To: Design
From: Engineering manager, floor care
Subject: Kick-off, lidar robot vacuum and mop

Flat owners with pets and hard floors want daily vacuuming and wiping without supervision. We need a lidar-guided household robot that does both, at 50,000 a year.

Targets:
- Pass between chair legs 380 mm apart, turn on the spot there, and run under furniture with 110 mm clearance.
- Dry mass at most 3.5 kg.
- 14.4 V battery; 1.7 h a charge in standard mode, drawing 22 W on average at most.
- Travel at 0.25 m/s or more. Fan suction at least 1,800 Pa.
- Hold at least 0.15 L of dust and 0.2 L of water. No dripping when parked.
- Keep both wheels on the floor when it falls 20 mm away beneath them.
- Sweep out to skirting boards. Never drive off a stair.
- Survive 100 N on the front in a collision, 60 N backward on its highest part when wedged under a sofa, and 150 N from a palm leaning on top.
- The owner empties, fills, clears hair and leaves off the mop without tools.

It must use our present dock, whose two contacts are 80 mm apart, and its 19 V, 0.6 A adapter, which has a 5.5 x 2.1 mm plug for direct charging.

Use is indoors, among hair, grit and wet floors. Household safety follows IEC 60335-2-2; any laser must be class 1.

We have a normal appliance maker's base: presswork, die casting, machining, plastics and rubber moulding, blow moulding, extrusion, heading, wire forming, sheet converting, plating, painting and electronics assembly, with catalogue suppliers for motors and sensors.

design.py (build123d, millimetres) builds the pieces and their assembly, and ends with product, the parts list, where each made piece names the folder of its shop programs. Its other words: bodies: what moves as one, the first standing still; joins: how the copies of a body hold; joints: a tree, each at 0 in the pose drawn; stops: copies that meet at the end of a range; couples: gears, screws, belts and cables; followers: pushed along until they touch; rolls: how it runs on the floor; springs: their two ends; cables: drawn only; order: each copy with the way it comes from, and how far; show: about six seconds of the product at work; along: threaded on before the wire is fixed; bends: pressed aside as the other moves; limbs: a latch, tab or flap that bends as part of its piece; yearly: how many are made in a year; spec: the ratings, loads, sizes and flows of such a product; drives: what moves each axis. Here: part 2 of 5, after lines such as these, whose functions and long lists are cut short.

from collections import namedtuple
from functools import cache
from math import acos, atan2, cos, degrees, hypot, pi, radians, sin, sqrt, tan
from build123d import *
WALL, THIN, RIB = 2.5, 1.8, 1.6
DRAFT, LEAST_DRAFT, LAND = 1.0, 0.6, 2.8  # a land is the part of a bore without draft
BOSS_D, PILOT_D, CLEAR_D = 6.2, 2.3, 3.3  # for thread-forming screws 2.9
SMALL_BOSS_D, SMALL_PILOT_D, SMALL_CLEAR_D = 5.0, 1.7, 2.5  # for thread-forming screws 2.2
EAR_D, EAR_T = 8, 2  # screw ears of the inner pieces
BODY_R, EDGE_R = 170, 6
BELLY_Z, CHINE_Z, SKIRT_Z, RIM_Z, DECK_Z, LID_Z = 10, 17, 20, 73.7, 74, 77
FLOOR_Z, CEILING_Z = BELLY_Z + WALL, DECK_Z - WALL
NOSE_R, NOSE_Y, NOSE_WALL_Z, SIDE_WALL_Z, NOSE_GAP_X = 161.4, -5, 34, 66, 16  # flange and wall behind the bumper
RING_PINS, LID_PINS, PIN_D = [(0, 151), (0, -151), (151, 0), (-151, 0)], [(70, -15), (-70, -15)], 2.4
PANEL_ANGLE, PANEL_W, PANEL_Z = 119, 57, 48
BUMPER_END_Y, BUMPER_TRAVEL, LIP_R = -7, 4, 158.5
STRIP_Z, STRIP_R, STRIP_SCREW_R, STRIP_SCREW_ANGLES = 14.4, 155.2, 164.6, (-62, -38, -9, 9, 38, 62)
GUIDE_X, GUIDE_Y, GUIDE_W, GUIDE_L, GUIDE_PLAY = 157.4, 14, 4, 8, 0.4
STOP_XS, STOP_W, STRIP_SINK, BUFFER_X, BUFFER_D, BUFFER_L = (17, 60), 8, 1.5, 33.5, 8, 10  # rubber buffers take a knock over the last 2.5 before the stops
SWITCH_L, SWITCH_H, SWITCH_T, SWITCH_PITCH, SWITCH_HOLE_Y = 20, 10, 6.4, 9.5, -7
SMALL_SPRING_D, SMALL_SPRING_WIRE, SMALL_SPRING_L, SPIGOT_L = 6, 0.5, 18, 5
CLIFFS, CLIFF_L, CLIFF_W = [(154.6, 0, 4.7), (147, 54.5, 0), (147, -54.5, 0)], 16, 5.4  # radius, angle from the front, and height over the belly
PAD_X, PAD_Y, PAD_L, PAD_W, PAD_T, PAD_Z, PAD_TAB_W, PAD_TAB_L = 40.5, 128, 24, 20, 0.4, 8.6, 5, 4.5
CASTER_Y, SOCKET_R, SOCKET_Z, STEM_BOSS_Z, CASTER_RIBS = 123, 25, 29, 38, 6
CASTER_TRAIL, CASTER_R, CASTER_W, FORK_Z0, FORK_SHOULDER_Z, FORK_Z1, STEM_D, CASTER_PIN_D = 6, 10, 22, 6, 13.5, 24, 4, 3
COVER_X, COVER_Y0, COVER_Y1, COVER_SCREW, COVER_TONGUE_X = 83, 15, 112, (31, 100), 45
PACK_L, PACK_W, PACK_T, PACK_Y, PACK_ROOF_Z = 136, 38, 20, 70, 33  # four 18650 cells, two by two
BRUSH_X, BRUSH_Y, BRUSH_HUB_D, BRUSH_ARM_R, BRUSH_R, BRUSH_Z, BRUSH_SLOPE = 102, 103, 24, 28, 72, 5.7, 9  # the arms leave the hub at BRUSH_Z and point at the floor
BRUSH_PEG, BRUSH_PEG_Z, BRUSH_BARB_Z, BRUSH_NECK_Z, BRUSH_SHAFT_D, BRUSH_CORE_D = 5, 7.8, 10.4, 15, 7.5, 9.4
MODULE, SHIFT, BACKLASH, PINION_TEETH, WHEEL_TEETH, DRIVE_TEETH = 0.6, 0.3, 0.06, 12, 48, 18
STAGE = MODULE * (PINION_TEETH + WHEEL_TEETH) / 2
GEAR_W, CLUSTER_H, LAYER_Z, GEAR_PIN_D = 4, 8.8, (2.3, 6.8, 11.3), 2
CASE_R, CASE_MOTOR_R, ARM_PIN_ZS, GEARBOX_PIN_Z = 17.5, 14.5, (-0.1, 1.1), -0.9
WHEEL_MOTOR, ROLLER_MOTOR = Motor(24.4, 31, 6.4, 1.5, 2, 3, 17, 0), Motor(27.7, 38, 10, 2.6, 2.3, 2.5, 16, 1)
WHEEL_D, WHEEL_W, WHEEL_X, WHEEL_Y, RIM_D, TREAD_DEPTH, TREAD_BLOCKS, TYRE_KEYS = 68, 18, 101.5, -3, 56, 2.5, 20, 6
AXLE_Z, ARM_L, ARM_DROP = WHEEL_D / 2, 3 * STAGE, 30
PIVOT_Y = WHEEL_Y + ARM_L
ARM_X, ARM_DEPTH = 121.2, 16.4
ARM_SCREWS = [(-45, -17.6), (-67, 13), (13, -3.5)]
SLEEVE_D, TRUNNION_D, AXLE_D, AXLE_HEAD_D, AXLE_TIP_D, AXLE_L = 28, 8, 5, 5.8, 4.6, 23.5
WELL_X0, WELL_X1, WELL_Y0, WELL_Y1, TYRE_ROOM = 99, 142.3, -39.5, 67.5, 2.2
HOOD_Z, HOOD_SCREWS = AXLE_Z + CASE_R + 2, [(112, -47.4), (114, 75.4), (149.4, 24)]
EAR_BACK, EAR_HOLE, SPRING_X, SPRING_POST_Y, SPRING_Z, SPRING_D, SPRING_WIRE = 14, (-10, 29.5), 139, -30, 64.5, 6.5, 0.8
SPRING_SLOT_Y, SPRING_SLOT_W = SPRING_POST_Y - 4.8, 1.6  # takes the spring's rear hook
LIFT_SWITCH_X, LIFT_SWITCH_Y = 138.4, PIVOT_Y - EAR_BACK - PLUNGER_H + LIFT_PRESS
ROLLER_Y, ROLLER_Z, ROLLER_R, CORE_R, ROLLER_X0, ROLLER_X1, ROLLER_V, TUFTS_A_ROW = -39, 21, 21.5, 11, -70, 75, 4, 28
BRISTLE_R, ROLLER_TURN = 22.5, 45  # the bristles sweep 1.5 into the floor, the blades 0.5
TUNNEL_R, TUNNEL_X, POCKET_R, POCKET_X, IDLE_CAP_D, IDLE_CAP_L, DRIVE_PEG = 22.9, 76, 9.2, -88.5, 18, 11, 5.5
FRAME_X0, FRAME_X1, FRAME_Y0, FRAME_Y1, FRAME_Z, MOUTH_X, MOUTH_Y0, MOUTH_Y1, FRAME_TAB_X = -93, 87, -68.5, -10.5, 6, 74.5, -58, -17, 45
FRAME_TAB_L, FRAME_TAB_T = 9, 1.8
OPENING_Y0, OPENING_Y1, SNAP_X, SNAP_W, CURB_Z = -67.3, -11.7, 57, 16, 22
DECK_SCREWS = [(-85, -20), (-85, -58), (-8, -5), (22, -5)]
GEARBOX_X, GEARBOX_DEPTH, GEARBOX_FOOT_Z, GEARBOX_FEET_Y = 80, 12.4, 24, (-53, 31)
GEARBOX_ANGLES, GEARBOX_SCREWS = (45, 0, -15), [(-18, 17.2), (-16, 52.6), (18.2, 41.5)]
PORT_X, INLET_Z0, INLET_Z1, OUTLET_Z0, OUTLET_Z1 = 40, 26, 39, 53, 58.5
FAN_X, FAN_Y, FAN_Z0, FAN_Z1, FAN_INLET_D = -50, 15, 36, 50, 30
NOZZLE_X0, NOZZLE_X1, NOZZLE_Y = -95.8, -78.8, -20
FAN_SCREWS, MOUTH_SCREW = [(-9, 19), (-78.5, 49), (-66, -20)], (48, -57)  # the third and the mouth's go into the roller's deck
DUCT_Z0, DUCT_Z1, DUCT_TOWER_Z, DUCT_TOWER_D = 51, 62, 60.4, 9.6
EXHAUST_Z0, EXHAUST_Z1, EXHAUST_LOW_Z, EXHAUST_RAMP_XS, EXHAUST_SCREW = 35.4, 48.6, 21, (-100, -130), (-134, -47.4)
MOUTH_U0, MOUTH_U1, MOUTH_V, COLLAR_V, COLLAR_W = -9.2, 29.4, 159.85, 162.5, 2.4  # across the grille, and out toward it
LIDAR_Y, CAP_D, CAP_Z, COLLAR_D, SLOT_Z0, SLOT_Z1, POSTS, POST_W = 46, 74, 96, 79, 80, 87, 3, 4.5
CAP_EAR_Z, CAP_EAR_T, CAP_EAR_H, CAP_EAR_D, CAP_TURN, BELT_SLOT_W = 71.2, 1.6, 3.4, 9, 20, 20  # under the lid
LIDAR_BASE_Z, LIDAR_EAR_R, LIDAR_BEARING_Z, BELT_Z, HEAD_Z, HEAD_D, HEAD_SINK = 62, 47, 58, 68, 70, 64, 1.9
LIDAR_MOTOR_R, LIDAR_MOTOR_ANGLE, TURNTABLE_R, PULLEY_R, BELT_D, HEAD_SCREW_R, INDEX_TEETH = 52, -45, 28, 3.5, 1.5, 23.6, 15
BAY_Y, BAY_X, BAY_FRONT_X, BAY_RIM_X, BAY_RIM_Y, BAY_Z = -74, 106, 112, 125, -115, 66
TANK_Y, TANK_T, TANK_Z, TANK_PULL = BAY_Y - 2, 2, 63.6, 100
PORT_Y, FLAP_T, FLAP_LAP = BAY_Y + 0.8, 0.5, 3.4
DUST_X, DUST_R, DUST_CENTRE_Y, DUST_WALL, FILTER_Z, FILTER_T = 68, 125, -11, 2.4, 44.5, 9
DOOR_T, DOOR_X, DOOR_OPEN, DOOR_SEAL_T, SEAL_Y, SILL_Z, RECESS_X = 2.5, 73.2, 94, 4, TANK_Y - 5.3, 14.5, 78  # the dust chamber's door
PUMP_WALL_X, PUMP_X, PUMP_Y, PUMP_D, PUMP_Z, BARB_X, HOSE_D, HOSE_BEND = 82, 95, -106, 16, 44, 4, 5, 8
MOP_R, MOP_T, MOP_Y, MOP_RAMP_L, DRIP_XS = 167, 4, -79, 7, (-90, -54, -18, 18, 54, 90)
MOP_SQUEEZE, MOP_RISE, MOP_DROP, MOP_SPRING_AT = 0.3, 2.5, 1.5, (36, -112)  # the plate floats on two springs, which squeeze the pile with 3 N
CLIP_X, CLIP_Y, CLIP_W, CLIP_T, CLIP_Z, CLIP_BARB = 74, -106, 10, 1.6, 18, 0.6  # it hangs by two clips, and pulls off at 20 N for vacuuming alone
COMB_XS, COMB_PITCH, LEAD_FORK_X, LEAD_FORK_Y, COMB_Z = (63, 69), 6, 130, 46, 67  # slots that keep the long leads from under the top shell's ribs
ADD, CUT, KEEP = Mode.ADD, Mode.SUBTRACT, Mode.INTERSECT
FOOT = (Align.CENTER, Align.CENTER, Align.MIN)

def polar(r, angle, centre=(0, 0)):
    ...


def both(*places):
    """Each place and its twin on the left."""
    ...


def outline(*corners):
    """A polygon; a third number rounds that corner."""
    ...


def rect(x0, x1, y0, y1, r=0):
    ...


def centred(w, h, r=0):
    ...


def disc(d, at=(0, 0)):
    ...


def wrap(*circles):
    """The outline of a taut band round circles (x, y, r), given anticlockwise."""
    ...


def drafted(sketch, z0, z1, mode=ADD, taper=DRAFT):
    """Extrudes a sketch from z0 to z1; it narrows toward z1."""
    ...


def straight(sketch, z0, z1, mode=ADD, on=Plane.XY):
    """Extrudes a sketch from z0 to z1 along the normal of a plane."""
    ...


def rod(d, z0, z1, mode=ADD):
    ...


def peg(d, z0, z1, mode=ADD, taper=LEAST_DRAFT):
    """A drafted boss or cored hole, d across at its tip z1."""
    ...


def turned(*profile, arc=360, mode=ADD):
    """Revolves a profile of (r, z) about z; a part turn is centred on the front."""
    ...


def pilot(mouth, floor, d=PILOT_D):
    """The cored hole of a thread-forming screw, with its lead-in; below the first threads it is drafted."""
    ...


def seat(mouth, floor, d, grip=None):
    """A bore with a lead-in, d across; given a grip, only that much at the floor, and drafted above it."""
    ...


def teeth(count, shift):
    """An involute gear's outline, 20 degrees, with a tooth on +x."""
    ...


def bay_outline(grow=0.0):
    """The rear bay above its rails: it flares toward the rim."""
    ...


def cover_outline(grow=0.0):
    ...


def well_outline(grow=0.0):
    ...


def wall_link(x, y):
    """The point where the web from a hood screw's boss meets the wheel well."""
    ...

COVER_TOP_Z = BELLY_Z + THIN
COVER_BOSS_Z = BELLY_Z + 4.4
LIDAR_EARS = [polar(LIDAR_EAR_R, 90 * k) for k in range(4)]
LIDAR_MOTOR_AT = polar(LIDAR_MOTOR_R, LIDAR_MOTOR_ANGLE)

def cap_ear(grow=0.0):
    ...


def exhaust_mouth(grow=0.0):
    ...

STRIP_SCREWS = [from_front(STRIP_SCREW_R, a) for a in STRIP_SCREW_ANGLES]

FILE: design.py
def make_bottom_strip():
    top = CHINE_Z - 0.3
    with BuildPart() as strip:
        turned((STRIP_R - 5, STRIP_Z), (BODY_R - 3, STRIP_Z), (BODY_R - 0.6, CHINE_Z + 0.5), (BODY_R - 0.65, SKIRT_Z), (BODY_R - 2.6, SKIRT_Z), (BODY_R - 4, top), (STRIP_R - 5, top))
        straight(rect(-200, 200, -200, BUMPER_END_Y), 0, SKIRT_Z, CUT)
        straight(disc(2 * STRIP_R, (0, BUMPER_TRAVEL / 2 + 0.2)), 0, SKIRT_Z, CUT)
        straight(centred(CLIFF_L + 8, 2 * (CLIFFS[0][0] + CLIFF_W / 2 + BUMPER_TRAVEL + 2.6), 3), 0, SKIRT_Z, CUT)
        with Locations(*STRIP_SCREWS):
            peg(5.6, top, SKIRT_Z)
            peg(SMALL_CLEAR_D - 0.1, STRIP_Z, SKIRT_Z, CUT, DRAFT)
            rod(4.5, STRIP_Z, STRIP_Z + STRIP_SINK, CUT)
        with Locations(*both((GUIDE_X, GUIDE_Y))):
            drafted(centred(GUIDE_W, GUIDE_L, 1), top, SKIRT_Z - 0.1)
        with BuildSketch() as end_stops:
            with Locations(*both(*[(x, BODY_R - 15) for x in STOP_XS])):
                Rectangle(STOP_W, 30)
            Circle(BODY_R - 2.2, mode=KEEP)
            add(disc(2 * NOSE_R, (0, NOSE_Y + BUMPER_TRAVEL)), mode=CUT)
        for face in end_stops.sketch.faces():
            drafted(face, top, CHINE_Z + 2, taper=LEAST_DRAFT)
    return strip.part


# ---------------------------------------------------------------- underside

def make_battery_cover():
    with BuildPart() as cover:
        straight(cover_outline(), BELLY_Z, COVER_TOP_Z)
        with Locations(*both(COVER_SCREW)):
            peg(8.4, BELLY_Z + 1, COVER_BOSS_Z)
            rod(6, BELLY_Z, COVER_BOSS_Z - THIN, CUT)
            rod(CLEAR_D, BELLY_Z, COVER_BOSS_Z, CUT)
        with Locations(*both((COVER_TONGUE_X, COVER_Y0))):
            straight(outline((0, COVER_TOP_Z), (2.4, COVER_TOP_Z), (2.2, FLOOR_Z + 1.7), (-2.8, FLOOR_Z + 1.7), (-2.8, FLOOR_Z + 0.3), (0, FLOOR_Z + 0.1)), -7, 7, on=Plane.YZ)  # tongues
        with Locations((0, PACK_Y - PACK_W / 4), (0, PACK_Y + PACK_W / 4)):
            straight(centred(PACK_L - 10, 1.2), COVER_TOP_Z, PACK_ROOF_Z - PACK_T)  # ribs under the cells
    return cover.part


PAD_BEND_R = 0.4


def make_charging_pad(folded=True):
    """The face lies on z = 0; its two tabs are folded over inside the chassis."""
    x, t, r, top = PAD_L / 2, PAD_T, PAD_BEND_R, FLOOR_Z - PAD_Z + 2 * PAD_T
    fold = [(x, top, r + t), (x - PAD_TAB_L, top), (x - PAD_TAB_L, top - t), (x - t, top - t, r)]
    with BuildPart() as pad:
        straight(outline((x - 3, 0), (x, 0, r + t), *(fold if folded else [(x, pad_tab_height()), (x - t, pad_tab_height())]), (x - t, t, r), (x - 3, t)), -PAD_TAB_W / 2, PAD_TAB_W / 2, on=Plane.XZ)
        mirror(about=Plane.YZ)
        straight(centred(PAD_L - 2 * (r + t + 0.4), PAD_W, 3), 0, t)
    return pad.part


def pad_tab_height():
    """How high a tab stands before it is folded."""
    outer = PAD_BEND_R + PAD_T
    return FLOOR_Z - PAD_Z + 2 * PAD_T + PAD_TAB_L - 2 * outer + pi / 2 * (PAD_BEND_R + PAD_T / 2)


FORK_BOSS_Z, BRIDGE_Z = SOCKET_Z - 0.8, FORK_Z1 - 2


def fork_gap():
    return rect(-CASTER_W / 2 - 0.6, CASTER_W / 2 + 0.6, -CASTER_TRAIL - CASTER_R - 0.4, 5.4, 2)


def pin_slot():
    """From below up to the pin's seat. Ahead of the pin it leaves a finger, whose lip the pin snaps past; drag presses the pin on the solid side."""
    r = CASTER_PIN_D / 2
    with BuildSketch() as s:
        with BuildLine():
            ThreePointArc(*[polar(r, a) for a in (70, 125, 180)])
            Polyline(polar(r, 180), (-r, -5), (r + 2.6, -5), (r + 2.5, 10), (r + 1.7, 10), (r + 1.65, -2), (r, -2), (r - 0.5, -1.5), (r - 0.5, -1.14),
                     (r + 0.02, -0.62), (r - 0.05, 10), (r - 0.9, 10), polar(r, 70))
        make_face()
    return s.sketch.moved(Pos(-CASTER_TRAIL, CASTER_R))


def make_caster_fork():
    cheek = CASTER_W / 2 + 3
    with BuildPart() as fork:
        for inset, mode in ((0, ADD), (1.9, CUT)):
            with BuildSketch(Plane.XY.offset(FORK_SHOULDER_Z + inset * 0.5)):
                Circle(SOCKET_R - 1.7 - inset)
            with BuildSketch(Plane.XY.offset(FORK_Z0 + inset * 0.9)):
                with Locations((0, -4 + inset / 4)):
                    Circle(18.6 - inset * 0.7)
            loft(mode=mode)
            peg(2 * (SOCKET_R - 1.7 - inset), FORK_Z1, FORK_SHOULDER_Z + inset * 0.5, mode, DRAFT)
        drafted(rect(-cheek, cheek, -CASTER_TRAIL - 4, 7.2, 1.5), FORK_Z0 + 1, FORK_Z1)
        drafted(rect(-cheek - RIB, cheek + RIB, -CASTER_TRAIL - 1.2, -CASTER_TRAIL + 0.4), FORK_Z0 + 1, FORK_Z1, taper=LEAST_DRAFT)  # ribs that stop the pin endways
        drafted(fork_gap(), FORK_Z0, BRIDGE_Z, CUT, LEAST_DRAFT)
        peg(8.4, FORK_Z1, FORK_BOSS_Z)
        seat(BRIDGE_Z, FORK_BOSS_Z, STEM_D - 0.06)
        straight(pin_slot(), -cheek - 0.3, cheek + 0.3, CUT, Plane.YZ)
    return fork.part


def make_caster_roller():
    half, end_r = CASTER_W / 2, CASTER_R - 2.4
    with BuildPart() as roller:
        with BuildSketch(Plane.XZ):
            with BuildLine():
                ThreePointArc((end_r, -half), (CASTER_R, 0), (end_r, half))
                Polyline((end_r, half), (0, half), (0, -half), (end_r, -half))
            make_face()
        revolve(axis=Axis.Z)
        for way in (1, -1):
            turned((3.2, way * half), (end_r - 1.2, way * half), (end_r - 1.35, way), (3.35, way), mode=CUT)
            peg(CASTER_PIN_D + 0.15, way * half, 0, CUT)
    return roller.part


STEM_L, STEM_GROOVE_Z, STEM_GROOVE_D, STEM_GROOVE_W, STEM_HEAD_D, STEM_HEAD_H = 19, STEM_BOSS_Z + 0.15 - BRIDGE_Z, 3.2, 0.7, 6.4, 1.4  # for DIN 6799 3.2


def make_caster_stem():
    with BuildPart() as stem:
        turned((0, -STEM_HEAD_H), (STEM_HEAD_D / 2, -STEM_HEAD_H, 0.4), (STEM_HEAD_D / 2, 0), (STEM_D / 2, 0), (STEM_D / 2, STEM_GROOVE_Z), (STEM_GROOVE_D / 2, STEM_GROOVE_Z),
               (STEM_GROOVE_D / 2, STEM_GROOVE_Z + STEM_GROOVE_W), (STEM_D / 2, STEM_GROOVE_Z + STEM_GROOVE_W), (STEM_D / 2, STEM_L - 0.3), (STEM_D / 2 - 0.3, STEM_L), (0, STEM_L))
    return stem.part


TUFT_D, TUFT_ROOT, TUFT_MOUTH, STRAND_D = 2.4, 7, BRUSH_ARM_R - BRUSH_HUB_D / 2, 0.8
ARM_PLACES = [Rot(0, 0, a) * Pos(BRUSH_HUB_D / 2, 0, BRUSH_Z) * Rot(0, BRUSH_SLOPE, 0) for a in (0, 120, 240)]  # x runs down each arm
BRUSH_DOME_Z, BRUSH_DISC_Z, BRUSH_TOP_Z = 2.4, 4.4, BELLY_Z - 2.4


@cache
def make_tuft():
    """Nylon bristles, gathered at the root. Straight, they would end 4 under the floor; they are drawn as a few strands, as they lie bent on it"""
    mouth = TUFT_MOUTH + 1.5
    with BuildPart() as tuft:
        straight(disc(TUFT_D), TUFT_ROOT, mouth + 0.5, on=Plane.YZ)
        level = ARM_PLACES[0].inverse()
        for y, z, spread, layer in ((-0.6, -0.3, -5, 0), (0, -0.7, 0, 0), (0.6, -0.3, 5, 0), (-0.45, 0.55, -2.4, 1), (0.45, 0.55, 2.4, 1)):
            tip = (level * Pos(BRUSH_R, spread, STRAND_D / 2 * (1 + layer))).position
            way = (level * Pos(BRUSH_ARM_R, y, STRAND_D / 2 * (1 + layer))).position - tip
            with BuildLine():
                TangentArc(tip, (mouth, y, z), tangent=way)
            with BuildSketch(Plane(tip, z_dir=way)):
                Circle(STRAND_D / 2)
            sweep()
    return tuft.part


def brush_core_blank():
    """The core without its socket: a neck on a disc, whose notches key it in the rubber."""
    r = BRUSH_CORE_D / 2
    with BuildPart() as core:
        turned((0, BRUSH_DISC_Z), (BRUSH_HUB_D / 2 - 2, BRUSH_DISC_Z), (BRUSH_HUB_D / 2 - 2, BRUSH_DISC_Z + 1.6), (r, BRUSH_DISC_Z + 1.6), (r - 0.1, BRUSH_NECK_Z), (0, BRUSH_NECK_Z))
        with PolarLocations(BRUSH_HUB_D / 2 - 2.6, 6, 30):
            rod(4.4, BRUSH_DISC_Z, BRUSH_TOP_Z, CUT)
    return core.part


def brush_window():
    return rect(-BRUSH_PEG / 2 + 0.7, BRUSH_PEG / 2 - 0.7, BRUSH_PEG_Z + 0.4, BRUSH_BARB_Z + 0.4)


def make_brush_core():
    """Its square socket takes the shaft's peg, whose two barbs snap into the windows"""
    with BuildPart() as core:
        add(brush_core_blank())
        drafted(centred(BRUSH_PEG + 0.26, BRUSH_PEG + 0.26), BRUSH_NECK_Z, BRUSH_DISC_Z + 2, CUT, LEAST_DRAFT)
        drafted(centred(BRUSH_PEG + 1, BRUSH_PEG + 1), BRUSH_NECK_Z, BRUSH_NECK_Z - 0.8, CUT, 30)
        straight(brush_window(), -BRUSH_CORE_D, BRUSH_CORE_D, CUT, Plane.YZ)
    return core.part


def make_brush_hub():
    r = BRUSH_HUB_D / 2
    with BuildPart() as hub:
        with Locations(*ARM_PLACES):
            for z in (-2, 2):
                drafted(outline((-2, -2.6), (TUFT_MOUTH, -3), (TUFT_MOUTH, 3), (-2, 2.6)), 0, z, taper=10)
        turned((0, BRUSH_DOME_Z), (r - 4, BRUSH_DOME_Z + 0.2), (r - 0.1, BRUSH_Z - 1.8, 1.5), (r, BRUSH_Z + 0.4), (r - 0.1, BRUSH_TOP_Z), (0, BRUSH_TOP_Z))
        rod(2 * BRUSH_R, BRUSH_TOP_Z, BELLY_Z, CUT)
        with Locations(*[place * Plane.YZ.location for place in ARM_PLACES]):
            rod(TUFT_D, TUFT_ROOT, TUFT_MOUTH + 1, CUT)
        add(brush_core_blank(), mode=CUT)
    return hub.part


# ---------------------------------------------------------------- gears and gear cases

PINION_W, PINION_GRIP = GEAR_W + 0.4, 3.4


def pinion(shaft_d):
    """The knurl of the motor's shaft cuts into its reamed bore, with some 150 N."""
    r = shaft_d / 2
    with BuildPart() as gear:
        straight(teeth(PINION_TEETH, SHIFT), 0, PINION_W)
        turned((0, 0), (r + 0.1, 0), (r + 0.1, PINION_W - PINION_GRIP - 0.1), (r, PINION_W - PINION_GRIP), (r, PINION_W), (0, PINION_W), mode=CUT)  # the wider part leads the shaft in
    return gear.part


def make_pinion():
    return pinion(WHEEL_MOTOR.shaft_d)


def make_roller_pinion():
    return pinion(ROLLER_MOTOR.shaft_d)


def gear_wheel(hub_d, bore):
    """A wheel of 48 teeth, cored out between hub and rim."""
    straight(teeth(WHEEL_TEETH, -SHIFT), 0, GEAR_W)
    turned((hub_d / 2, 0), (11.8, 0), (11.7, GEAR_W - THIN), (hub_d / 2 + 0.1, GEAR_W - THIN), mode=CUT)
    seat(0, CLUSTER_H, bore)


def make_cluster_gear():
    with BuildPart() as gear:
        straight(teeth(PINION_TEETH, SHIFT), GEAR_W, CLUSTER_H)
        gear_wheel(6, GEAR_PIN_D + 0.15)
    return gear.part


def make_output_gear():
    with BuildPart() as gear:
        gear_wheel(10, AXLE_HEAD_D - 0.08)
    return gear.part


def make_idler_gear():
    with BuildPart() as gear:
        gear_wheel(6, GEAR_PIN_D + 0.15)
    return gear.part


DRIVE_BEARING, DRIVE_BEARING_Z, DRIVE_BOSS_Z = (8, 12, 3.5), -2.3, -3.5


def make_drive_gear():
    shoulder = DRIVE_BEARING_Z + DRIVE_BEARING[2]
    with BuildPart() as gear:
        straight(teeth(DRIVE_TEETH, SHIFT), LAYER_Z[1], LAYER_Z[1] + GEAR_W + 0.4)
        peg(8.9, LAYER_Z[1], shoulder)
        turned((0, shoulder), (4.02, shoulder), (4.02, DRIVE_BEARING_Z), (3.6, DRIVE_BEARING_Z - 0.6), (0, DRIVE_BEARING_Z - 0.6))
        drafted(centred(DRIVE_PEG, DRIVE_PEG, 1), DRIVE_BEARING_Z, -9, taper=LEAST_DRAFT)
        for end in (-9, LAYER_Z[1] + GEAR_W + 0.4):
            peg(3.15, end, LAYER_Z[1], CUT)
    return gear.part


def case_outline(circles, screws):
    """A gear case's outline with its screw lugs."""
    with BuildSketch() as s:
        add(wrap(*circles))
        with Locations(*screws):
            Circle(SMALL_BOSS_D / 2 + 0.1)
    return s.sketch


def motor_holes(motor):
    return [(0, s * motor.screw_pitch / 2) for s in (1, -1)]


def gear_case(circles, screws, depth, motor, motor_at, pins):
    """A tub for gears on pins (place, height of the gear's seat, foot of the pin), with the motor on its back."""
    drafted(wrap(*circles), depth, 0, taper=LEAST_DRAFT)
    with Locations(*screws):
        drafted(disc(SMALL_BOSS_D + 0.4), depth, 0, taper=LEAST_DRAFT)
    with BuildPart() as room:
        drafted(wrap(*[(x, y, r - THIN) for x, y, r in circles]), depth, THIN, taper=LEAST_DRAFT)
        with Locations(*screws):
            peg(SMALL_BOSS_D, THIN, depth, CUT)
    add(room.part, mode=CUT)
    with Locations(*screws):
        pilot(depth, 1.6, SMALL_PILOT_D)
    for place, z, foot in pins:
        with Locations(place):
            peg(4.8, 1, z - 0.2)
            if foot < 0.9:
                peg(4.4, 1, foot - 0.9)
            rod(GEAR_PIN_D - 0.02, foot, z, CUT)
    with Locations(motor_at):
        if motor.pad:
            peg(motor.d - 4, 1, -motor.pad)
        rod(motor.boss_d + 0.2, -motor.pad, THIN, CUT)
        with Locations(*motor_holes(motor)):
            rod(motor.screw_d + 0.3, -motor.pad, THIN, CUT)


def gear_cover(circles, screws, depth, pins):
    """A flat cover with a dust lip, and seats (place, top of the gear) for the pins."""
    straight(wrap(*[(x, y, r - THIN - 0.15) for x, y, r in circles]), depth - 0.7, depth)
    straight(wrap(*[(x, y, r - THIN - 1.15) for x, y, r in circles]), depth - 0.7, depth, CUT)
    with Locations(*screws):
        rod(SMALL_BOSS_D + 4.6, depth - 1, depth, CUT)
    straight(case_outline(circles, screws), depth, depth + THIN)
    with Locations(*screws):
        rod(SMALL_CLEAR_D, depth, depth + THIN, CUT)
    for place, top in pins:
        with Locations(place):
            peg(4.8, depth + 1, top + 0.2)
            seat(top + 0.2, depth + 0.8, GEAR_PIN_D + 0.06)


# ---------------------------------------------------------------- wheel modules; the pivot is the origin, +z is outboard

ARM_CIRCLES = [(0, 0, SLEEVE_D / 2 + 1.5), (-STAGE, 0, CASE_R), (-ARM_L, 0, CASE_R)]
ARM_BAND = [ARM_CIRCLES[k] for k in (0, 1, 2, 1)]
ARM_PINS = [(-STAGE, 0), (-2 * STAGE, 0)]
AXLE_BEARING, AXLE_BEARING_ZS = (5, 11, 5), (-4.7, 1.3)


def make_right_arm_case():
    end = WELL_X0 - ARM_X
    with BuildPart() as case:
        gear_case(ARM_BAND, ARM_SCREWS, ARM_DEPTH, WHEEL_MOTOR, (0, 0), zip(ARM_PINS, LAYER_Z, ARM_PIN_ZS))
        # sleeve round the motor: the inboard pivot
        turned((WHEEL_MOTOR.d / 2 + 0.1, 0), (SLEEVE_D / 2 + 1.2, 0), (SLEEVE_D / 2 + 0.95, end + 0.3), (SLEEVE_D / 2, end + 0.3), (SLEEVE_D / 2 - 0.04, end - 3),
               (WHEEL_MOTOR.d / 2 + 0.35, end - 3))
        straight(rect(1.4 - STAGE, -SLEEVE_D / 2, -1.4, 1.4), ARM_PIN_ZS[0] - 0.9, 0)
        # seats of the axle's bearings
        with Locations((-ARM_L, 0)):
            low, high = AXLE_BEARING_ZS
            peg(14.6, 1, low)
            peg(14.6, 1, high + AXLE_BEARING[2])
            seat(low, low + AXLE_BEARING[2], AXLE_BEARING[1] - 0.04, LAND)
            seat(high + AXLE_BEARING[2], high, AXLE_BEARING[1] - 0.04, LAND)
            peg(9.4, high, low, CUT, 2)
    return case.part


def ear_point(x, y):
    """A point of the spring's ear, given as it stands with the wheel dropped."""
    return polar(hypot(x, y), degrees(atan2(y, x)) - ARM_DROP)


def make_right_arm_cover():
    face, end = ARM_DEPTH + THIN, WELL_X1 - ARM_X
    with BuildPart() as cover:
        gear_cover(ARM_BAND, ARM_SCREWS, ARM_DEPTH, [(p, z + CLUSTER_H) for p, z in zip(ARM_PINS, LAYER_Z)])
        # ear for the spring, which is also the lower stop and trips the lift switch
        straight(outline(ear_point(-EAR_BACK, 0), (*ear_point(-EAR_BACK, 33), 3), (*ear_point(-6, 33), 3), ear_point(7, 9), (0, 0)), ARM_DEPTH, ARM_DEPTH + 3)
        with Locations(ear_point(*EAR_HOLE)):
            rod(2.4, ARM_DEPTH, ARM_DEPTH + 3, CUT)
        # outboard pivot
        peg(TRUNNION_D + 2.4, face, end - 0.3)
        peg(TRUNNION_D - 0.06, end - 0.3, end + 3)
        peg(4.6, ARM_DEPTH, end + 1.2, CUT)
    return cover.part


def hood_body(inset=0.0):
    """A low box over the arm, and an arch over the tyre, which is thinner at its crown, under the deck."""
    with BuildPart() as body:
        straight(disc(WHEEL_D + 2 * (TYRE_ROOM + 2 - inset), (WHEEL_Y, AXLE_Z - (0 if inset else 0.8))), WELL_X0 - 5, ARM_X + 5, on=Plane.YZ)
        drafted(rect(WELL_X0 - 2 + inset, ARM_X + 3.2 - inset, WELL_Y0 - 2, WELL_Y1), AXLE_Z, DECK_Z, KEEP, LEAST_DRAFT)
        drafted(well_outline(2 - inset), AXLE_Z, HOOD_Z - inset, taper=LEAST_DRAFT)
    return body.part

def make_right_hood():
    with BuildPart() as hood:
        add(hood_body())
        for x, y in HOOD_SCREWS:
            straight(wrap((x, y, 3.4), (*wall_link(x, y), 3.4)), AXLE_Z, AXLE_Z + EAR_T)
        add(hood_body(2), mode=CUT)
        with Locations(*HOOD_SCREWS):
            rod(CLEAR_D, AXLE_Z, AXLE_Z + EAR_T, CUT)
        straight(disc(SLEEVE_D + 0.4, (PIVOT_Y, AXLE_Z)), WELL_X0 - 5, WELL_X0 + 2, CUT, Plane.YZ)
        straight(disc(TRUNNION_D + 0.4, (PIVOT_Y, AXLE_Z)), WELL_X1 - 2, WELL_X1 + 5, CUT, Plane.YZ)
        # slot for the arm's ear, pins for the lift switch, slotted post for the spring
        straight(rect(SPRING_X - 2.1, SPRING_X + 2.3, PIVOT_Y - EAR_BACK, PIVOT_Y + 13.5), HOOD_Z - 2, HOOD_Z, CUT)
        with Locations(*[(LIFT_SWITCH_X + s * SWITCH_PITCH / 2, LIFT_SWITCH_Y + SWITCH_HOLE_Y) for s in (1, -1)]):
            rod(PIN_D, HOOD_Z, HOOD_Z + SWITCH_T - 1)
        drafted(rect(SPRING_X - 1.6, SPRING_X + 1.6, SPRING_POST_Y - 8, SPRING_POST_Y), HOOD_Z, SPRING_Z + 4)
        drafted(rect(SPRING_X - 3, SPRING_X + 3, SPRING_SLOT_Y - SPRING_SLOT_W / 2, SPRING_SLOT_Y + SPRING_SLOT_W / 2), SPRING_Z + 4, SPRING_Z - 0.6, CUT)
        # fork for the lift switch's leads
        with Locations((LEAD_FORK_X, LEAD_FORK_Y)):
            drafted(centred(5.4, 2), HOOD_Z, COMB_Z - 2, taper=LEAST_DRAFT)
            drafted(centred(1.6, 3), COMB_Z - 2, COMB_Z - 6.5, CUT, LEAST_DRAFT)
    return hood.part


def left_of(right):
    with BuildPart() as left:
        add(right)
        mirror(about=Plane.YZ, mode=Mode.REPLACE)
    return left.part


def make_left_arm_case():
    return left_of(make_right_arm_case())


def make_left_arm_cover():
    return left_of(make_right_arm_cover())


def make_left_hood():
    return left_of(make_right_hood())


AXLE_HEAD_Z = AXLE_BEARING_ZS[1] + AXLE_BEARING[2]
AXLE_HEAD_L, AXLE_STEP_Z = LAYER_Z[2] + GEAR_W + 0.3 - AXLE_HEAD_Z, AXLE_BEARING_ZS[0] + 0.2 - AXLE_HEAD_Z


def make_axle():
    """Knurled under the output gear and in the hub; the tip is thinner, so that its knurl passes through the bearings"""
    r, tip = AXLE_D / 2, AXLE_TIP_D / 2
    with BuildPart() as axle:
        turned((0, -AXLE_L), (tip - 0.4, -AXLE_L), (tip, 0.6 - AXLE_L), (tip, AXLE_STEP_Z), (r, AXLE_STEP_Z + 0.4), (r, 0), (AXLE_HEAD_D / 2, 0), (AXLE_HEAD_D / 2, AXLE_HEAD_L, 0.4), (0, AXLE_HEAD_L))
    return axle.part


HUB_LIP = 1.2


def make_wheel_hub():
    """The closed face lies on z = 0, inboard."""
    r, nose = RIM_D / 2, ARM_X + AXLE_BEARING_ZS[0] - WHEEL_X
    with BuildPart() as hub:
        turned((0, 0.5), (r - 6, 0.5), (r - 5.5, 0), (r + 1.2, 0), (r + 1.2, HUB_LIP), (r, HUB_LIP), (r - 0.2, WHEEL_W), (r - 1.8, WHEEL_W), (r - 2, WALL),
               (4.8, WALL), (4.6, nose - 1), (3.4, nose - 0.6), (3.4, nose), (0, nose))
        with PolarLocations(0, TYRE_KEYS):
            drafted(rect(r - 1, r + 1.2, -1.2, 1.2), HUB_LIP, WHEEL_W - 3, taper=LEAST_DRAFT)  # keys for the tyre
            drafted(rect(4, r - 1, -0.7, 0.7), 1, nose - 4, taper=LEAST_DRAFT)
        seat(nose, 1.9, AXLE_TIP_D - 0.08, 6)
    return hub.part


def make_tyre():
    r, tip, mid, half = RIM_D / 2, WHEEL_D / 2, WHEEL_W / 2, 360 / TREAD_BLOCKS * 0.3
    block = outline(polar(tip - 4, -half * 1.25), polar(tip + 0.3, -half), polar(tip + 0.3, half), polar(tip - 4, half * 1.25))
    with BuildPart() as tyre:
        with PolarLocations(0, TREAD_BLOCKS):
            straight(block, 0, mid)
        with PolarLocations(0, TREAD_BLOCKS, 180 / TREAD_BLOCKS):
            straight(block, mid, WHEEL_W)
        rod(WHEEL_D - 2 * TREAD_DEPTH, 0, WHEEL_W)
        turned((r + 1.2, 0), (tip - 1.2, 0), (tip, 1.4), (tip, WHEEL_W - 1.4), (tip - 1.2, WHEEL_W), (r - 0.2, WHEEL_W), (r, HUB_LIP), (r + 1.2, HUB_LIP), mode=KEEP)
        with PolarLocations(0, TYRE_KEYS):
            drafted(rect(r - 1, r + 1.2, -1.2, 1.2), HUB_LIP, WHEEL_W - 3, CUT, LEAST_DRAFT)
    return tyre.part


# ---------------------------------------------------------------- roller

ROLLER_AXIS = (ROLLER_Y, ROLLER_Z)
IDLER_AT = polar(MODULE * (DRIVE_TEETH + WHEEL_TEETH) / 2, GEARBOX_ANGLES[0], ROLLER_AXIS)
CLUSTER_AT = polar(STAGE, GEARBOX_ANGLES[1], IDLER_AT)
MOTOR_AT = polar(STAGE, GEARBOX_ANGLES[2], CLUSTER_AT)
MOTOR_PLACE = Location((*MOTOR_AT, 0), GEARBOX_ANGLES[2])
GEARBOX_BAND = [(*ROLLER_AXIS, 8.4), (*MOTOR_AT, CASE_MOTOR_R), (*CLUSTER_AT, CASE_R), (*IDLER_AT, CASE_R)]
FOOT_T = 2.4


def make_gearbox():
    """Its x is the robot's y, its y the height, and +z is outboard"""
    with BuildPart() as box:
        for y, inner in zip(GEARBOX_FEET_Y, (ROLLER_Y - 4, MOTOR_AT[0] + 11)):
            drafted(rect(min(y - 4, inner), max(y + 4, inner), GEARBOX_FOOT_Z - 0.06, GEARBOX_FOOT_Z + FOOT_T + 0.06), GEARBOX_DEPTH, GEARBOX_DEPTH / 2 - 4, taper=LEAST_DRAFT)
            straight(disc(CLEAR_D, (y, GEARBOX_DEPTH / 2)), -GEARBOX_FOOT_Z - FOOT_T - 1, 1 - GEARBOX_FOOT_Z, CUT, Plane.XZ)
        gear_case(GEARBOX_BAND, GEARBOX_SCREWS, GEARBOX_DEPTH, ROLLER_MOTOR, MOTOR_PLACE, [(CLUSTER_AT, LAYER_Z[0], GEARBOX_PIN_Z), (IDLER_AT, LAYER_Z[1], GEARBOX_PIN_Z)])
        with Locations(ROLLER_AXIS):
            peg(15.2, 1, DRIVE_BOSS_Z)
            seat(THIN, DRIVE_BEARING_Z, DRIVE_BEARING[1] - 0.04, LAND)
            peg(10.4, 0, DRIVE_BOSS_Z, CUT, 2)
    return box.part


def make_gearbox_cover():
    with BuildPart() as cover:
        gear_cover(GEARBOX_BAND, GEARBOX_SCREWS, GEARBOX_DEPTH, [(CLUSTER_AT, LAYER_Z[0] + CLUSTER_H), (IDLER_AT, LAYER_Z[1] + GEAR_W)])
        with Locations(ROLLER_AXIS):
            peg(6, GEARBOX_DEPTH + 1, LAYER_Z[1] + GEAR_W + 0.6)
            rod(3, LAYER_Z[1], GEARBOX_DEPTH)
    return cover.part


def vault(r, x0, x1, inside, mode=ADD):
    """A half cylinder over the roller's axis, on legs that reach the belly."""
    with BuildPart() as part:
        straight(disc(2 * r, ROLLER_AXIS), x0, x1, on=Plane.YZ)
        drafted(rect(x0, x1, ROLLER_Y - r - 1, ROLLER_Y + r + 1), ROLLER_Z, ROLLER_Z + r + 1, KEEP, LEAST_DRAFT)
        lean = (ROLLER_Z - BELLY_Z) * tan(radians(LEAST_DRAFT)) * inside
        drafted(rect(x0 - lean, x1 + lean, ROLLER_Y - r - lean, ROLLER_Y + r + lean), *((BELLY_Z, ROLLER_Z) if inside else (ROLLER_Z, BELLY_Z)), taper=LEAST_DRAFT)
    add(part.part, mode=mode)


def tunnel(grow, inside):
    with BuildPart() as part:
        vault(TUNNEL_R + grow, -TUNNEL_X - grow, TUNNEL_X + grow, inside)
        vault(POCKET_R + grow, POCKET_X - grow, -TUNNEL_X + 3, inside)
    return part.part


def throat():
    """The air's way from the roller to the tank."""
    with BuildPart() as part:
        with Locations(Location((0, PORT_Y, (INLET_Z0 + INLET_Z1) / 2), (-90, 0, 0))):
            drafted(centred(2 * PORT_X, INLET_Z1 - INLET_Z0, 2), 0, ROLLER_Y - PORT_Y)
    return part.part


def make_roller_deck():
    """The hood over the roller, with the throat to the tank. It is fixed, as the frame lies flush on the belly; the bristles take up the floor's unevenness."""
    with BuildPart() as deck:
        straight(outline((PORT_Y, INLET_Z0 - 2.6), (ROLLER_Y - TUNNEL_R - 1, ROLLER_Z + 1), (ROLLER_Y, ROLLER_Z + 1), (ROLLER_Y, INLET_Z1 + 1.6), (PORT_Y, INLET_Z1 + 2.4)), -50, 50, on=Plane.YZ)
        drafted(rect(-PORT_X - 2.6, PORT_X + 2.6, BAY_Y - 5, 0), ROLLER_Z, DUCT_Z0, KEEP)
        add(tunnel(2, False))
        for x, y in DECK_SCREWS:
            straight(wrap((x, y, EAR_D / 2), (*((-TUNNEL_X, (y + ROLLER_Y) / 2) if x < -TUNNEL_X else (x, ROLLER_Y + TUNNEL_R)), EAR_D / 2)), ROLLER_Z, ROLLER_Z + EAR_T)
        for place, top in ((FAN_SCREWS[2], FAN_Z1 - EAR_T), (MOUTH_SCREW, FAN_Z1)):
            with Locations(place):
                peg(BOSS_D, INLET_Z0 + 4, top)  # for the fan and the duct
                pilot(top, top - 10)
        with Locations(((COMB_XS[0] + COMB_XS[1]) / 2, ROLLER_Y)):
            drafted(centred(2 * COMB_PITCH + 2, 2.4), ROLLER_Z + TUNNEL_R, COMB_Z, taper=LEAST_DRAFT)  # comb for the leads to the rear
        with Locations(*[(x, ROLLER_Y) for x in COMB_XS]):
            drafted(centred(4.4, 4), COMB_Z, COMB_Z - 10, CUT, LEAST_DRAFT)
        add(tunnel(0, True), mode=CUT)
        add(throat(), mode=CUT)
        vault(7.9, TUNNEL_X - 2, TUNNEL_X + 4, True, CUT)
        with Locations(*DECK_SCREWS):
            rod(CLEAR_D, ROLLER_Z, ROLLER_Z + EAR_T, CUT)
    return deck.part


ROLLER_L, ROW_W, RIB_R, CORE_BORE = ROLLER_X1 - ROLLER_X0, 2, CORE_R + 3, 18.6


def chevron(w, margin):
    """A shallow V along x, w wide; its ends lead, so that it gathers the dirt toward the throat."""
    x = ROLLER_L / 2 - margin
    return outline((-x, ROLLER_V - w / 2), (0, -ROLLER_V - w / 2), (x, ROLLER_V - w / 2), (x, ROLLER_V + w / 2), (0, -ROLLER_V + w / 2), (-x, ROLLER_V + w / 2))


def make_roller_core():
    """Along x: a tube with four grooved V ribs and a square socket."""
    end = ROLLER_L / 2
    with BuildPart() as core:
        with Locations(*[Rot(90 * k, 0, 0) for k in range(4)]):
            drafted(chevron(ROW_W + 2.6, 1), 7, RIB_R - 1, taper=2)
        straight(disc(2 * CORE_R), -end, end, on=Plane.YZ)
        with Locations(*[Rot(90 * k, 0, 0) for k in range(4)]):
            straight(chevron(ROW_W, 2.4), CORE_R - 0.2, RIB_R, CUT)
        with Locations(Rot(0, 90, 0)):
            turned((0, -end), (CORE_BORE / 2, -end), (CORE_BORE / 2 - 1.35, end - 8.4, 2), (0, end - 8.4), mode=CUT)
            turned((5.4, end), (CORE_R - 2, end), (CORE_R - 2.2, end - 6), (5.6, end - 6), mode=CUT)
            with Locations(Rot(0, 0, ROLLER_TURN)):
                drafted(centred(DRIVE_PEG + 0.3, DRIVE_PEG + 0.3), end, end - 6, CUT, LEAST_DRAFT)
    return core.part


def make_roller_blade():
    with BuildPart() as blade:
        straight(chevron(ROW_W - 0.04, 2.5), CORE_R - 0.2, ROLLER_R)
        straight(disc(2 * ROLLER_R), -ROLLER_L, ROLLER_L, KEEP, Plane.YZ)
    return blade.part


def make_bristle_row():
    span = ROLLER_L / 2 - 2.5
    xs = [(k + 0.5) * 2 * (span - 1) / TUFTS_A_ROW - span + 1 for k in range(TUFTS_A_ROW)]
    with BuildPart() as row:
        straight(chevron(ROW_W - 0.04, 2.5), CORE_R - 0.2, RIB_R - 0.6)
        with Locations(*[(x, ROLLER_V * (2 * abs(x) / span - 1), RIB_R - 1) for x in xs]):
            Cone(0.9, 1.9, BRISTLE_R - RIB_R + 1.2, align=FOOT)
        straight(disc(2 * BRISTLE_R), -ROLLER_L, ROLLER_L, KEEP, Plane.YZ)
    return row.part


IDLE_BEARING, IDLE_PIN_L = (3, 7, 3), 12


def make_roller_end():
    """The plug of the idle end, with a hair guard; +z goes into the core"""
    r = CORE_BORE / 2 + 0.02
    with BuildPart() as end:
        turned((0, -1.8), (2, -1.8), (2.1, -1.2), (CORE_R + 1, -1.2), (CORE_R + 1, 0), (r, 0), (r - 0.065, 7), (r - 1.5, 7), (r - 1.6, 0.6), (3.2, 0.6), (3.1, 8), (0, 8))
        seat(-1.8, IDLE_PIN_L - 1.8 - IDLE_BEARING[2] - 2.5, IDLE_BEARING[0] - 0.04)
    return end.part


def make_idle_cap():
    """A cup round the idle bearing; z = 0 faces the roller."""
    r = IDLE_CAP_D / 2
    with BuildPart() as cap:
        turned((0, -7), (4.9, -7), (5, -1.6), (r - 1.6, -1.6), (r - 1.5, -IDLE_CAP_L), (r - 0.12, -IDLE_CAP_L), (r, 0), (0, 0))
        seat(0, -IDLE_BEARING[2] - 0.2, IDLE_BEARING[1] - 0.04)
        rod(5, -5.8, 0, CUT)
    return cap.part


IDLE_CAP_X = ROLLER_X0 - 1.6
SNAP_T, BARB = 1.3, 0.7


def make_roller_frame():
    mid_y, depth = (FRAME_Y0 + FRAME_Y1) / 2, BELLY_Z - FRAME_Z
    with BuildPart() as frame:
        with BuildSketch(Plane.XY.offset(BELLY_Z)):
            add(rect(FRAME_X0, FRAME_X1, FRAME_Y0, FRAME_Y1, 2))
        with BuildSketch(Plane.XY.offset(FRAME_Z)):
            add(rect(FRAME_X0 + 1, FRAME_X1 - 1, FRAME_Y0 + 1, FRAME_Y1 - 5, 2))
        loft()
        for x0, x1 in ((FRAME_X0 + 3, -TUNNEL_X - 2.5), (TUNNEL_X + 2.5, FRAME_X1 - 3)):
            drafted(rect(x0, x1, FRAME_Y0 + 3, FRAME_Y1 - 7), BELLY_Z, FRAME_Z + 2, CUT)
        drafted(rect(-TUNNEL_X, TUNNEL_X, ROLLER_Y - TUNNEL_R, MOUTH_Y1), BELLY_Z, FRAME_Z + 2, CUT)
        drafted(rect(-MOUTH_X, MOUTH_X, MOUTH_Y0, MOUTH_Y1 - 1, 1), FRAME_Z + 2, FRAME_Z, CUT)
        # two tabs that stand off the belly and reach under the bay: with the tank out, a fingertip gets behind them
        with Locations(*both((FRAME_TAB_X, FRAME_Y0))):
            straight(rect(-8, 8, -FRAME_TAB_L, 3, 2), FRAME_Z, FRAME_Z + FRAME_TAB_T)
            drafted(rect(-8, 8, -0.2, 3), FRAME_Z + FRAME_TAB_T, BELLY_Z)
        # cradle and end stop for the idle cap
        cap_end = IDLE_CAP_X - IDLE_CAP_L
        drafted(rect(cap_end + 2, cap_end + 4, ROLLER_Y - 6, ROLLER_Y + 6), FRAME_Z + 1, ROLLER_Z - IDLE_CAP_D / 2)
        drafted(rect(cap_end - 2.1, cap_end, ROLLER_Y - 6, ROLLER_Y + 6), FRAME_Z + 1, ROLLER_Z - 3)
        # four snap arms that catch on the chassis's curbs; their 45 degree backs let go, the rear pair first, at 15 N on the tabs
        for y, way in ((OPENING_Y1 - 0.1, 1), (OPENING_Y0 + 0.1, -1)):
            arm = outline((y, BELLY_Z - 0.5), (y, CURB_Z), (y + way * BARB, CURB_Z + BARB), (y + way * BARB, CURB_Z + 1), (y - way * 0.4, CURB_Z + 3.2),
                          (y - way * (SNAP_T - 0.1), CURB_Z + 3.2), (y - way * (SNAP_T + 0.25), BELLY_Z - 0.5))
            with BuildPart(mode=Mode.PRIVATE) as snap:
                straight(arm, -SNAP_W / 2, SNAP_W / 2, on=Plane.YZ)
                drafted(rect(-SNAP_W / 2, SNAP_W / 2, y - 3, y + 3), BELLY_Z - 0.5, CURB_Z + 4, KEEP, LEAST_DRAFT)
            with Locations(*both((SNAP_X, 0))):
                add(snap.part)
                straight(outline((y, CURB_Z), (y - way * 0.2, FRAME_Z - 1), (y + way * 3, FRAME_Z - 1), (y + way * 2.8, CURB_Z)), -SNAP_W / 2, SNAP_W / 2, CUT, Plane.YZ)
    return frame.part


SCRAPER_X0, SCRAPER_X1, SCRAPER_Y, SCRAPER_TIP, NUB_XS, NUB_W = -78, 75, MOUTH_Y0 - 0.4, 2.4, (23, 65), 3


def make_scraper():
    """The rubber lip behind the mouth, along x; four nubs keep it from folding under."""
    with BuildPart() as lip:
        straight(outline((-7.6, 0), (-7.6, -1.2), (-1.4, -1.4), (SCRAPER_TIP - 1, -FRAME_Z), (SCRAPER_TIP, -FRAME_Z), (0, 0)), SCRAPER_X0, SCRAPER_X1, on=Plane.YZ)
        for x, _ in both(*[(x, 0) for x in NUB_XS]):
            straight(outline((-3.6, -1), (-2, 1.2 - FRAME_Z, 1), (SCRAPER_TIP - 1.2, 0.8 - FRAME_Z), (-0.6, -1)), x - NUB_W / 2, x + NUB_W / 2, on=Plane.YZ)
    return lip.part


# ---------------------------------------------------------------- air ducts

def duct_outline(inset=0.0, past=0.0):
    """From the tank's outlet to the fan's eye."""
    x, r = PORT_X + RIB - inset, FAN_INLET_D / 2 + 5 - inset
    with BuildSketch() as s:
        add(wrap((FAN_X, FAN_Y, r), (4 - PORT_X - RIB, BAY_Y + 9, 4 - inset), (PORT_X + RIB - 4, BAY_Y + 9, 4 - inset)))
        add(rect(-x, x, PORT_Y - past, BAY_Y + 9))
    return s.sketch


GRILLE = Rot(0, 0, PANEL_ANGLE)


def exhaust_outline(inset=0.0, past=0.0):
    """From the fan's nozzle round the left wheel to the grille."""
    front, rear = [(GRILLE * Pos(u, MOUTH_V)).position for u in (MOUTH_U1, MOUTH_U0)]
    knee = Vector(-131, BAY_Y + 3.6)
    with BuildSketch() as s:
        add(outline((NOZZLE_X1 + 0.2, 0), (NOZZLE_X0 - 0.4, 0), (NOZZLE_X0 - 0.4, front.Y, 3), (-200, front.Y), tuple(rear + (rear - knee) * 2)[:2], (knee.X, knee.Y, 4), (NOZZLE_X1 + 0.2, knee.Y, 12)))
        if inset:
            offset(amount=-inset)
        add(rect(-200, 0, NOZZLE_Y - 0.2 + past, 10), mode=CUT)
        add(GRILLE * rect(-100, 100, MOUTH_V + past, 260), mode=CUT)
    return s.sketch


def exhaust_body(inset=0.0, past=0.0):
    """Its floor runs down to the lowest row of holes."""
    (x0, x1), lag = EXHAUST_RAMP_XS, inset / 4
    with BuildPart() as body:
        drafted(exhaust_outline(inset, past), EXHAUST_Z1, EXHAUST_LOW_Z + inset, taper=LEAST_DRAFT)
        straight(outline((0, 0), (0, EXHAUST_Z0 + inset), (x0 - lag, EXHAUST_Z0 + inset), (x1 - lag, EXHAUST_LOW_Z + inset), (x1 - lag, 0)), 0, BODY_R, CUT, Plane.XZ)
    return body.part


def tray_lid(shape, z):
    """A lid with a rib that locates it for welding."""
    straight(shape(RIB + 0.15, 3), z - 1, z)
    straight(shape(RIB + 1.35, 6), z - 1, z, CUT)
    straight(shape(), z - 1, z, KEEP)
    straight(shape(), z, z + RIB)


DUCT_SCREWS = [*FAN_SCREWS, MOUTH_SCREW]


def duct_webs():
    """From each screw's tower to the duct."""
    return [wrap((*place, 1), (*toward, 1)) for place, toward in zip(DUCT_SCREWS, [(FAN_X, FAN_Y)] * 3 + [(PORT_X - 12, BAY_Y + 6)])]


def exhaust_ear():
    x, y = EXHAUST_SCREW
    return wrap((x, y, 3.4), (x, y - 8, 5))


def make_duct():
    """Three screws round the fan's eye and one at the mouth squeeze its seals, each in a tower on a deep web."""
    with BuildPart() as duct:
        for web in duct_webs():
            drafted(web, DUCT_TOWER_Z, DUCT_Z0)
        with Locations(*DUCT_SCREWS):
            drafted(disc(DUCT_TOWER_D), DUCT_TOWER_Z, FAN_Z1)
            peg(BOSS_D, DUCT_TOWER_Z, FAN_Z1 + EAR_T, CUT)
            rod(CLEAR_D, FAN_Z1, FAN_Z1 + EAR_T, CUT)
        drafted(duct_outline(), DUCT_Z1, DUCT_Z0)
        drafted(duct_outline(RIB, 3), DUCT_Z1, DUCT_Z0 + RIB, CUT)
        with Locations((FAN_X, FAN_Y)):
            rod(FAN_INLET_D, DUCT_Z0, DUCT_Z0 + RIB, CUT)
    return duct.part


def make_duct_lid():
    with BuildPart() as lid:
        tray_lid(duct_outline, DUCT_Z1)
        drafted(rect(0.15 - PORT_X, PORT_X - 0.15, PORT_Y, PORT_Y + RIB), DUCT_Z1, OUTLET_Z1)  # backs the seal over the port
    return lid.part


def make_exhaust():
    with BuildPart() as duct:
        straight(exhaust_ear(), EXHAUST_Z0, EXHAUST_Z0 + RIB)
        add(exhaust_body())
        add(exhaust_body(RIB, 3), mode=CUT)
        with Locations(EXHAUST_SCREW):
            rod(CLEAR_D, EXHAUST_Z0, EXHAUST_Z0 + RIB, CUT)
    return duct.part


def make_exhaust_lid():
    with BuildPart() as lid:
        tray_lid(exhaust_outline, EXHAUST_Z1)
    return lid.part


FAN_SEAL_T, PORT_SEAL_T, GRILLE_SEAL_T, FAN_SEAL_D = 1.5, 4, 4, 39  # each is squeezed by about a third
PORT_SEAL_CORNERS = (-PORT_X - 3.6, PORT_X + 3.6, INLET_Z0 - 3.6, OUTLET_Z1 + 3.6)
PORTS = [(-PORT_X, PORT_X, INLET_Z0, INLET_Z1), (-PORT_X, PORT_X, OUTLET_Z0, OUTLET_Z1)]


def make_fan_seal():
    with BuildPart() as seal:
        rod(FAN_SEAL_D, 0, FAN_SEAL_T)
        rod(FAN_INLET_D, 0, FAN_SEAL_T, CUT)
    return seal.part


def make_grille_seal():
    with BuildPart() as seal:
        straight(exhaust_mouth(0.9), 0, GRILLE_SEAL_T)
        straight(exhaust_mouth(-3.1), 0, GRILLE_SEAL_T, CUT)
    return seal.part


FOAM_W, FOAM_H, FOAM_T = 33, EXHAUST_Z1 - EXHAUST_LOW_Z - RIB + 0.4, 3


def make_exhaust_foam():
    """Coarse open-cell foam that quiets the exhaust; it lies across the wide mouth, where the air is slowest."""
    with BuildPart() as foam:
        straight(centred(FOAM_W, FOAM_H, 1), 0, FOAM_T)
    return foam.part


def make_port_seal():
    with BuildPart() as seal:
        straight(rect(*PORT_SEAL_CORNERS, 2), 0, PORT_SEAL_T)
        for port in PORTS:
            straight(rect(*port, 2), 0, PORT_SEAL_T, CUT)
    return seal.part


# ---------------------------------------------------------------- lidar; its axis is the origin

GATE_PLACE = Rot(0, 0, 120) * Pos(TURNTABLE_R - 0.6, 0, 0)
LIDAR_BEARING, LIDAR_TOP_Z = (20, 32, 7), LIDAR_BASE_Z + EAR_T
CRUSH_RIBS, CRUSH_W, CRUSH = 15, 1.8, 0.08  # ribs that grip the bearing's rings
BEARING_SCREWS = both((LIDAR_BEARING[1] / 2 + 2.5, 0))  # their washers lap over the outer ring


def make_turret_cap():
    r, collar = CAP_D / 2, COLLAR_D / 2
    with BuildPart() as cap:
        with PolarLocations(0, POSTS, 90 - CAP_TURN):
            straight(outline((r + 0.45, SLOT_Z0 - 1), (collar - 0.3, SLOT_Z0 - 1), (r - 0.1, SLOT_Z1 + 1), (r - 1.7, SLOT_Z1 + 1), (r - 1.7, SLOT_Z1)), -POST_W / 2, POST_W / 2, on=Plane.XZ)
        turned((r - THIN, SLOT_Z1), (r, SLOT_Z1), (r - 0.3, CAP_Z, 4.5), (0, CAP_Z), (0, CAP_Z - THIN), (r - THIN - 0.3, CAP_Z - THIN, 2.7))
        with PolarLocations(0, 4):
            drafted(cap_ear(), CAP_EAR_Z, CAP_EAR_Z + CAP_EAR_H)
        turned((r + 0.55, CAP_EAR_Z), (collar, CAP_EAR_Z), (collar - 0.15, SLOT_Z0, 0.8), (r + 0.4, SLOT_Z0))
        turned((0, CAP_EAR_Z), (r + 0.55, CAP_EAR_Z), (r + 0.5, CAP_EAR_Z + CAP_EAR_H), (0, CAP_EAR_Z + CAP_EAR_H), mode=CUT)
        with Locations(*LIDAR_EARS):
            rod(SMALL_CLEAR_D, CAP_EAR_Z, CAP_EAR_Z + CAP_EAR_T, CUT)
            rod(4.8, CAP_EAR_Z + CAP_EAR_T, CAP_EAR_Z + CAP_EAR_H, CUT)
    return cap.part


def make_lidar_base():
    """It hangs under the deck and carries the bearing, the motor and the light gate"""
    with BuildPart() as base:
        rod(HEAD_D + 6, LIDAR_BASE_Z, LIDAR_TOP_Z)
        for x, y in LIDAR_EARS:
            straight(wrap((x, y, 4.5), (0, 0, 14)), LIDAR_BASE_Z, LIDAR_TOP_Z)
        straight(wrap((*LIDAR_MOTOR_AT, 13.5), (0, 0, 20)), LIDAR_BASE_Z, LIDAR_TOP_Z)
        # cup of the bearing and the power link
        peg(LIDAR_BEARING[1] + 4, LIDAR_BASE_Z, LIDAR_BEARING_Z - 3.6, taper=DRAFT)
        rim, r = LIDAR_BEARING_Z + LIDAR_BEARING[2], LIDAR_BEARING[1] / 2
        peg(LIDAR_BEARING[1] + 4, LIDAR_TOP_Z, rim, taper=2)
        with Locations(*BEARING_SCREWS):
            peg(BOSS_D, LIDAR_BASE_Z, LIDAR_BEARING_Z - 3.6, taper=DRAFT)
            peg(BOSS_D, LIDAR_TOP_Z, rim, taper=2)
            pilot(rim, LIDAR_BEARING_Z - 3.6, SMALL_PILOT_D)
        peg(LIDAR_BEARING[1] + 0.2, rim, LIDAR_BEARING_Z, CUT, DRAFT)
        with PolarLocations(0, CRUSH_RIBS):
            drafted(rect(r - CRUSH, r + 1, -CRUSH_W / 2, CRUSH_W / 2), LIDAR_BEARING_Z, rim - 0.6, taper=LEAST_DRAFT)
        peg(LIDAR_BEARING[1] - 3, LIDAR_BEARING_Z, LIDAR_BEARING_Z - 1.8, CUT, 2)
        rod(10.2, LIDAR_BEARING_Z - 4, LIDAR_BEARING_Z, CUT)
        with Locations(GATE_PLACE):
            straight(centred(8.1, 5.1), LIDAR_BASE_Z, LIDAR_TOP_Z, CUT)
        with Locations(*LIDAR_EARS):
            rod(CLEAR_D, LIDAR_BASE_Z, LIDAR_TOP_Z, CUT)
        with Locations(Location((*LIDAR_MOTOR_AT, 0), LIDAR_MOTOR_ANGLE)):
            rod(10, LIDAR_BASE_Z, LIDAR_TOP_Z, CUT)
            with Locations((0, 9), (0, -9)):
                rod(2.3, LIDAR_BASE_Z, LIDAR_TOP_Z, CUT)
    return base.part


HEAD_SCREWS = [polar(HEAD_SCREW_R, a) for a in (30, 150, 270)]
TABLE_Z = HEAD_Z - 1.8


def make_turntable():
    """The belt runs between its flange and the head; the ring of teeth passes the light gate"""
    shoulder, r = LIDAR_BEARING_Z + LIDAR_BEARING[2], LIDAR_BEARING[0] / 2
    bore, crest = r - 2, r + CRUSH * 0.75
    with BuildPart() as table:
        turned((bore + 0.12, LIDAR_BEARING_Z), (r - 0.3, LIDAR_BEARING_Z), (r - 0.2, shoulder), (11.4, shoulder), (11.5, TABLE_Z), (TURNTABLE_R - 1.8, TABLE_Z),
               (TURNTABLE_R - 1.8, BELT_Z - 1.9), (TURNTABLE_R + 1.6, BELT_Z - 1.9), (TURNTABLE_R + 1.6, BELT_Z - 0.9), (TURNTABLE_R, BELT_Z - 0.8), (TURNTABLE_R, HEAD_Z), (bore, HEAD_Z))
        with PolarLocations(0, CRUSH_RIBS):
            drafted(rect(r - 1, crest, -CRUSH_W / 3, CRUSH_W / 3), shoulder, LIDAR_BEARING_Z + 0.6, taper=LEAST_DRAFT)
        for k in range(INDEX_TEETH):
            with Locations(Rot(0, 0, 360 * k / INDEX_TEETH)):
                turned((TURNTABLE_R - 1.2, LIDAR_TOP_Z + 0.6), (TURNTABLE_R, LIDAR_TOP_Z + 0.6), (TURNTABLE_R, BELT_Z - 1.9), (TURNTABLE_R - 1.2, BELT_Z - 1.9), arc=12 if k else 6)
        # bosses that locate the head, and sink the screws' heads clear of the light gate
        with Locations(*HEAD_SCREWS):
            peg(7.2, HEAD_Z, HEAD_Z + HEAD_SINK)
            peg(4.6, TABLE_Z, TABLE_Z + HEAD_SINK, CUT)
            rod(SMALL_CLEAR_D, TABLE_Z, HEAD_Z + HEAD_SINK, CUT)
    return table.part


# ---------------------------------------------------------------- tank and mop

TANK_FLOOR_Z, TANK_LID_Z, TANK_R = BELLY_Z + TANK_T, TANK_Z + TANK_T, BODY_R - 0.8
MOP_PLATE_Z, MOP_RIM_Z = MOP_T - MOP_SQUEEZE, BELLY_Z - MOP_RISE
MOP_FLOOR_Z = MOP_PLATE_Z + THIN
MOP_SPRING_Z = MOP_FLOOR_Z + SMALL_SPRING_L


def tank_outline(inset=0.0):
    """At the tank's rim: a straight front, flared sides and the body's arc."""
    with BuildSketch() as s:
        add(bay_outline(-0.8 - inset * 1.3))
        add(disc(2 * (TANK_R - inset)), mode=KEEP)
        add(rect(-200, 200, TANK_Y - inset, 0), mode=CUT)
        fillet(s.vertices(), 4.5 - inset)
    return s.sketch


def dust_outline(grow=0.0, front=SEAL_Y):
    with BuildSketch() as s:
        add(disc(2 * (DUST_R + grow), (0, DUST_CENTRE_Y)))
        add(rect(-DUST_X - grow, DUST_X + grow, -200, front), mode=KEEP)
        fillet(s.vertices().sort_by(Axis.Y)[:2], 10 + grow)
    return s.sketch


def clip_shaft(grow=0.0):
    """A dry shaft through the tank, beside the dust chamber, for a clip of the mop plate."""
    return rect(DUST_X + DUST_WALL - grow, CLIP_X + 1.2 + grow, CLIP_Y - CLIP_W / 2 - 0.8 - grow, CLIP_Y + CLIP_W / 2 + 0.8 + grow)


def pump_corner(grow):
    """What lies beyond the wall between the water and the pump."""
    x, y = PUMP_WALL_X - grow, CLIP_Y - CLIP_W / 2 - 0.8 - TANK_T / 2 - grow
    return outline((x, -200), (200, -200), (200, 0), (DUST_X - 4, 0), (DUST_X - 4, y), (x, y))
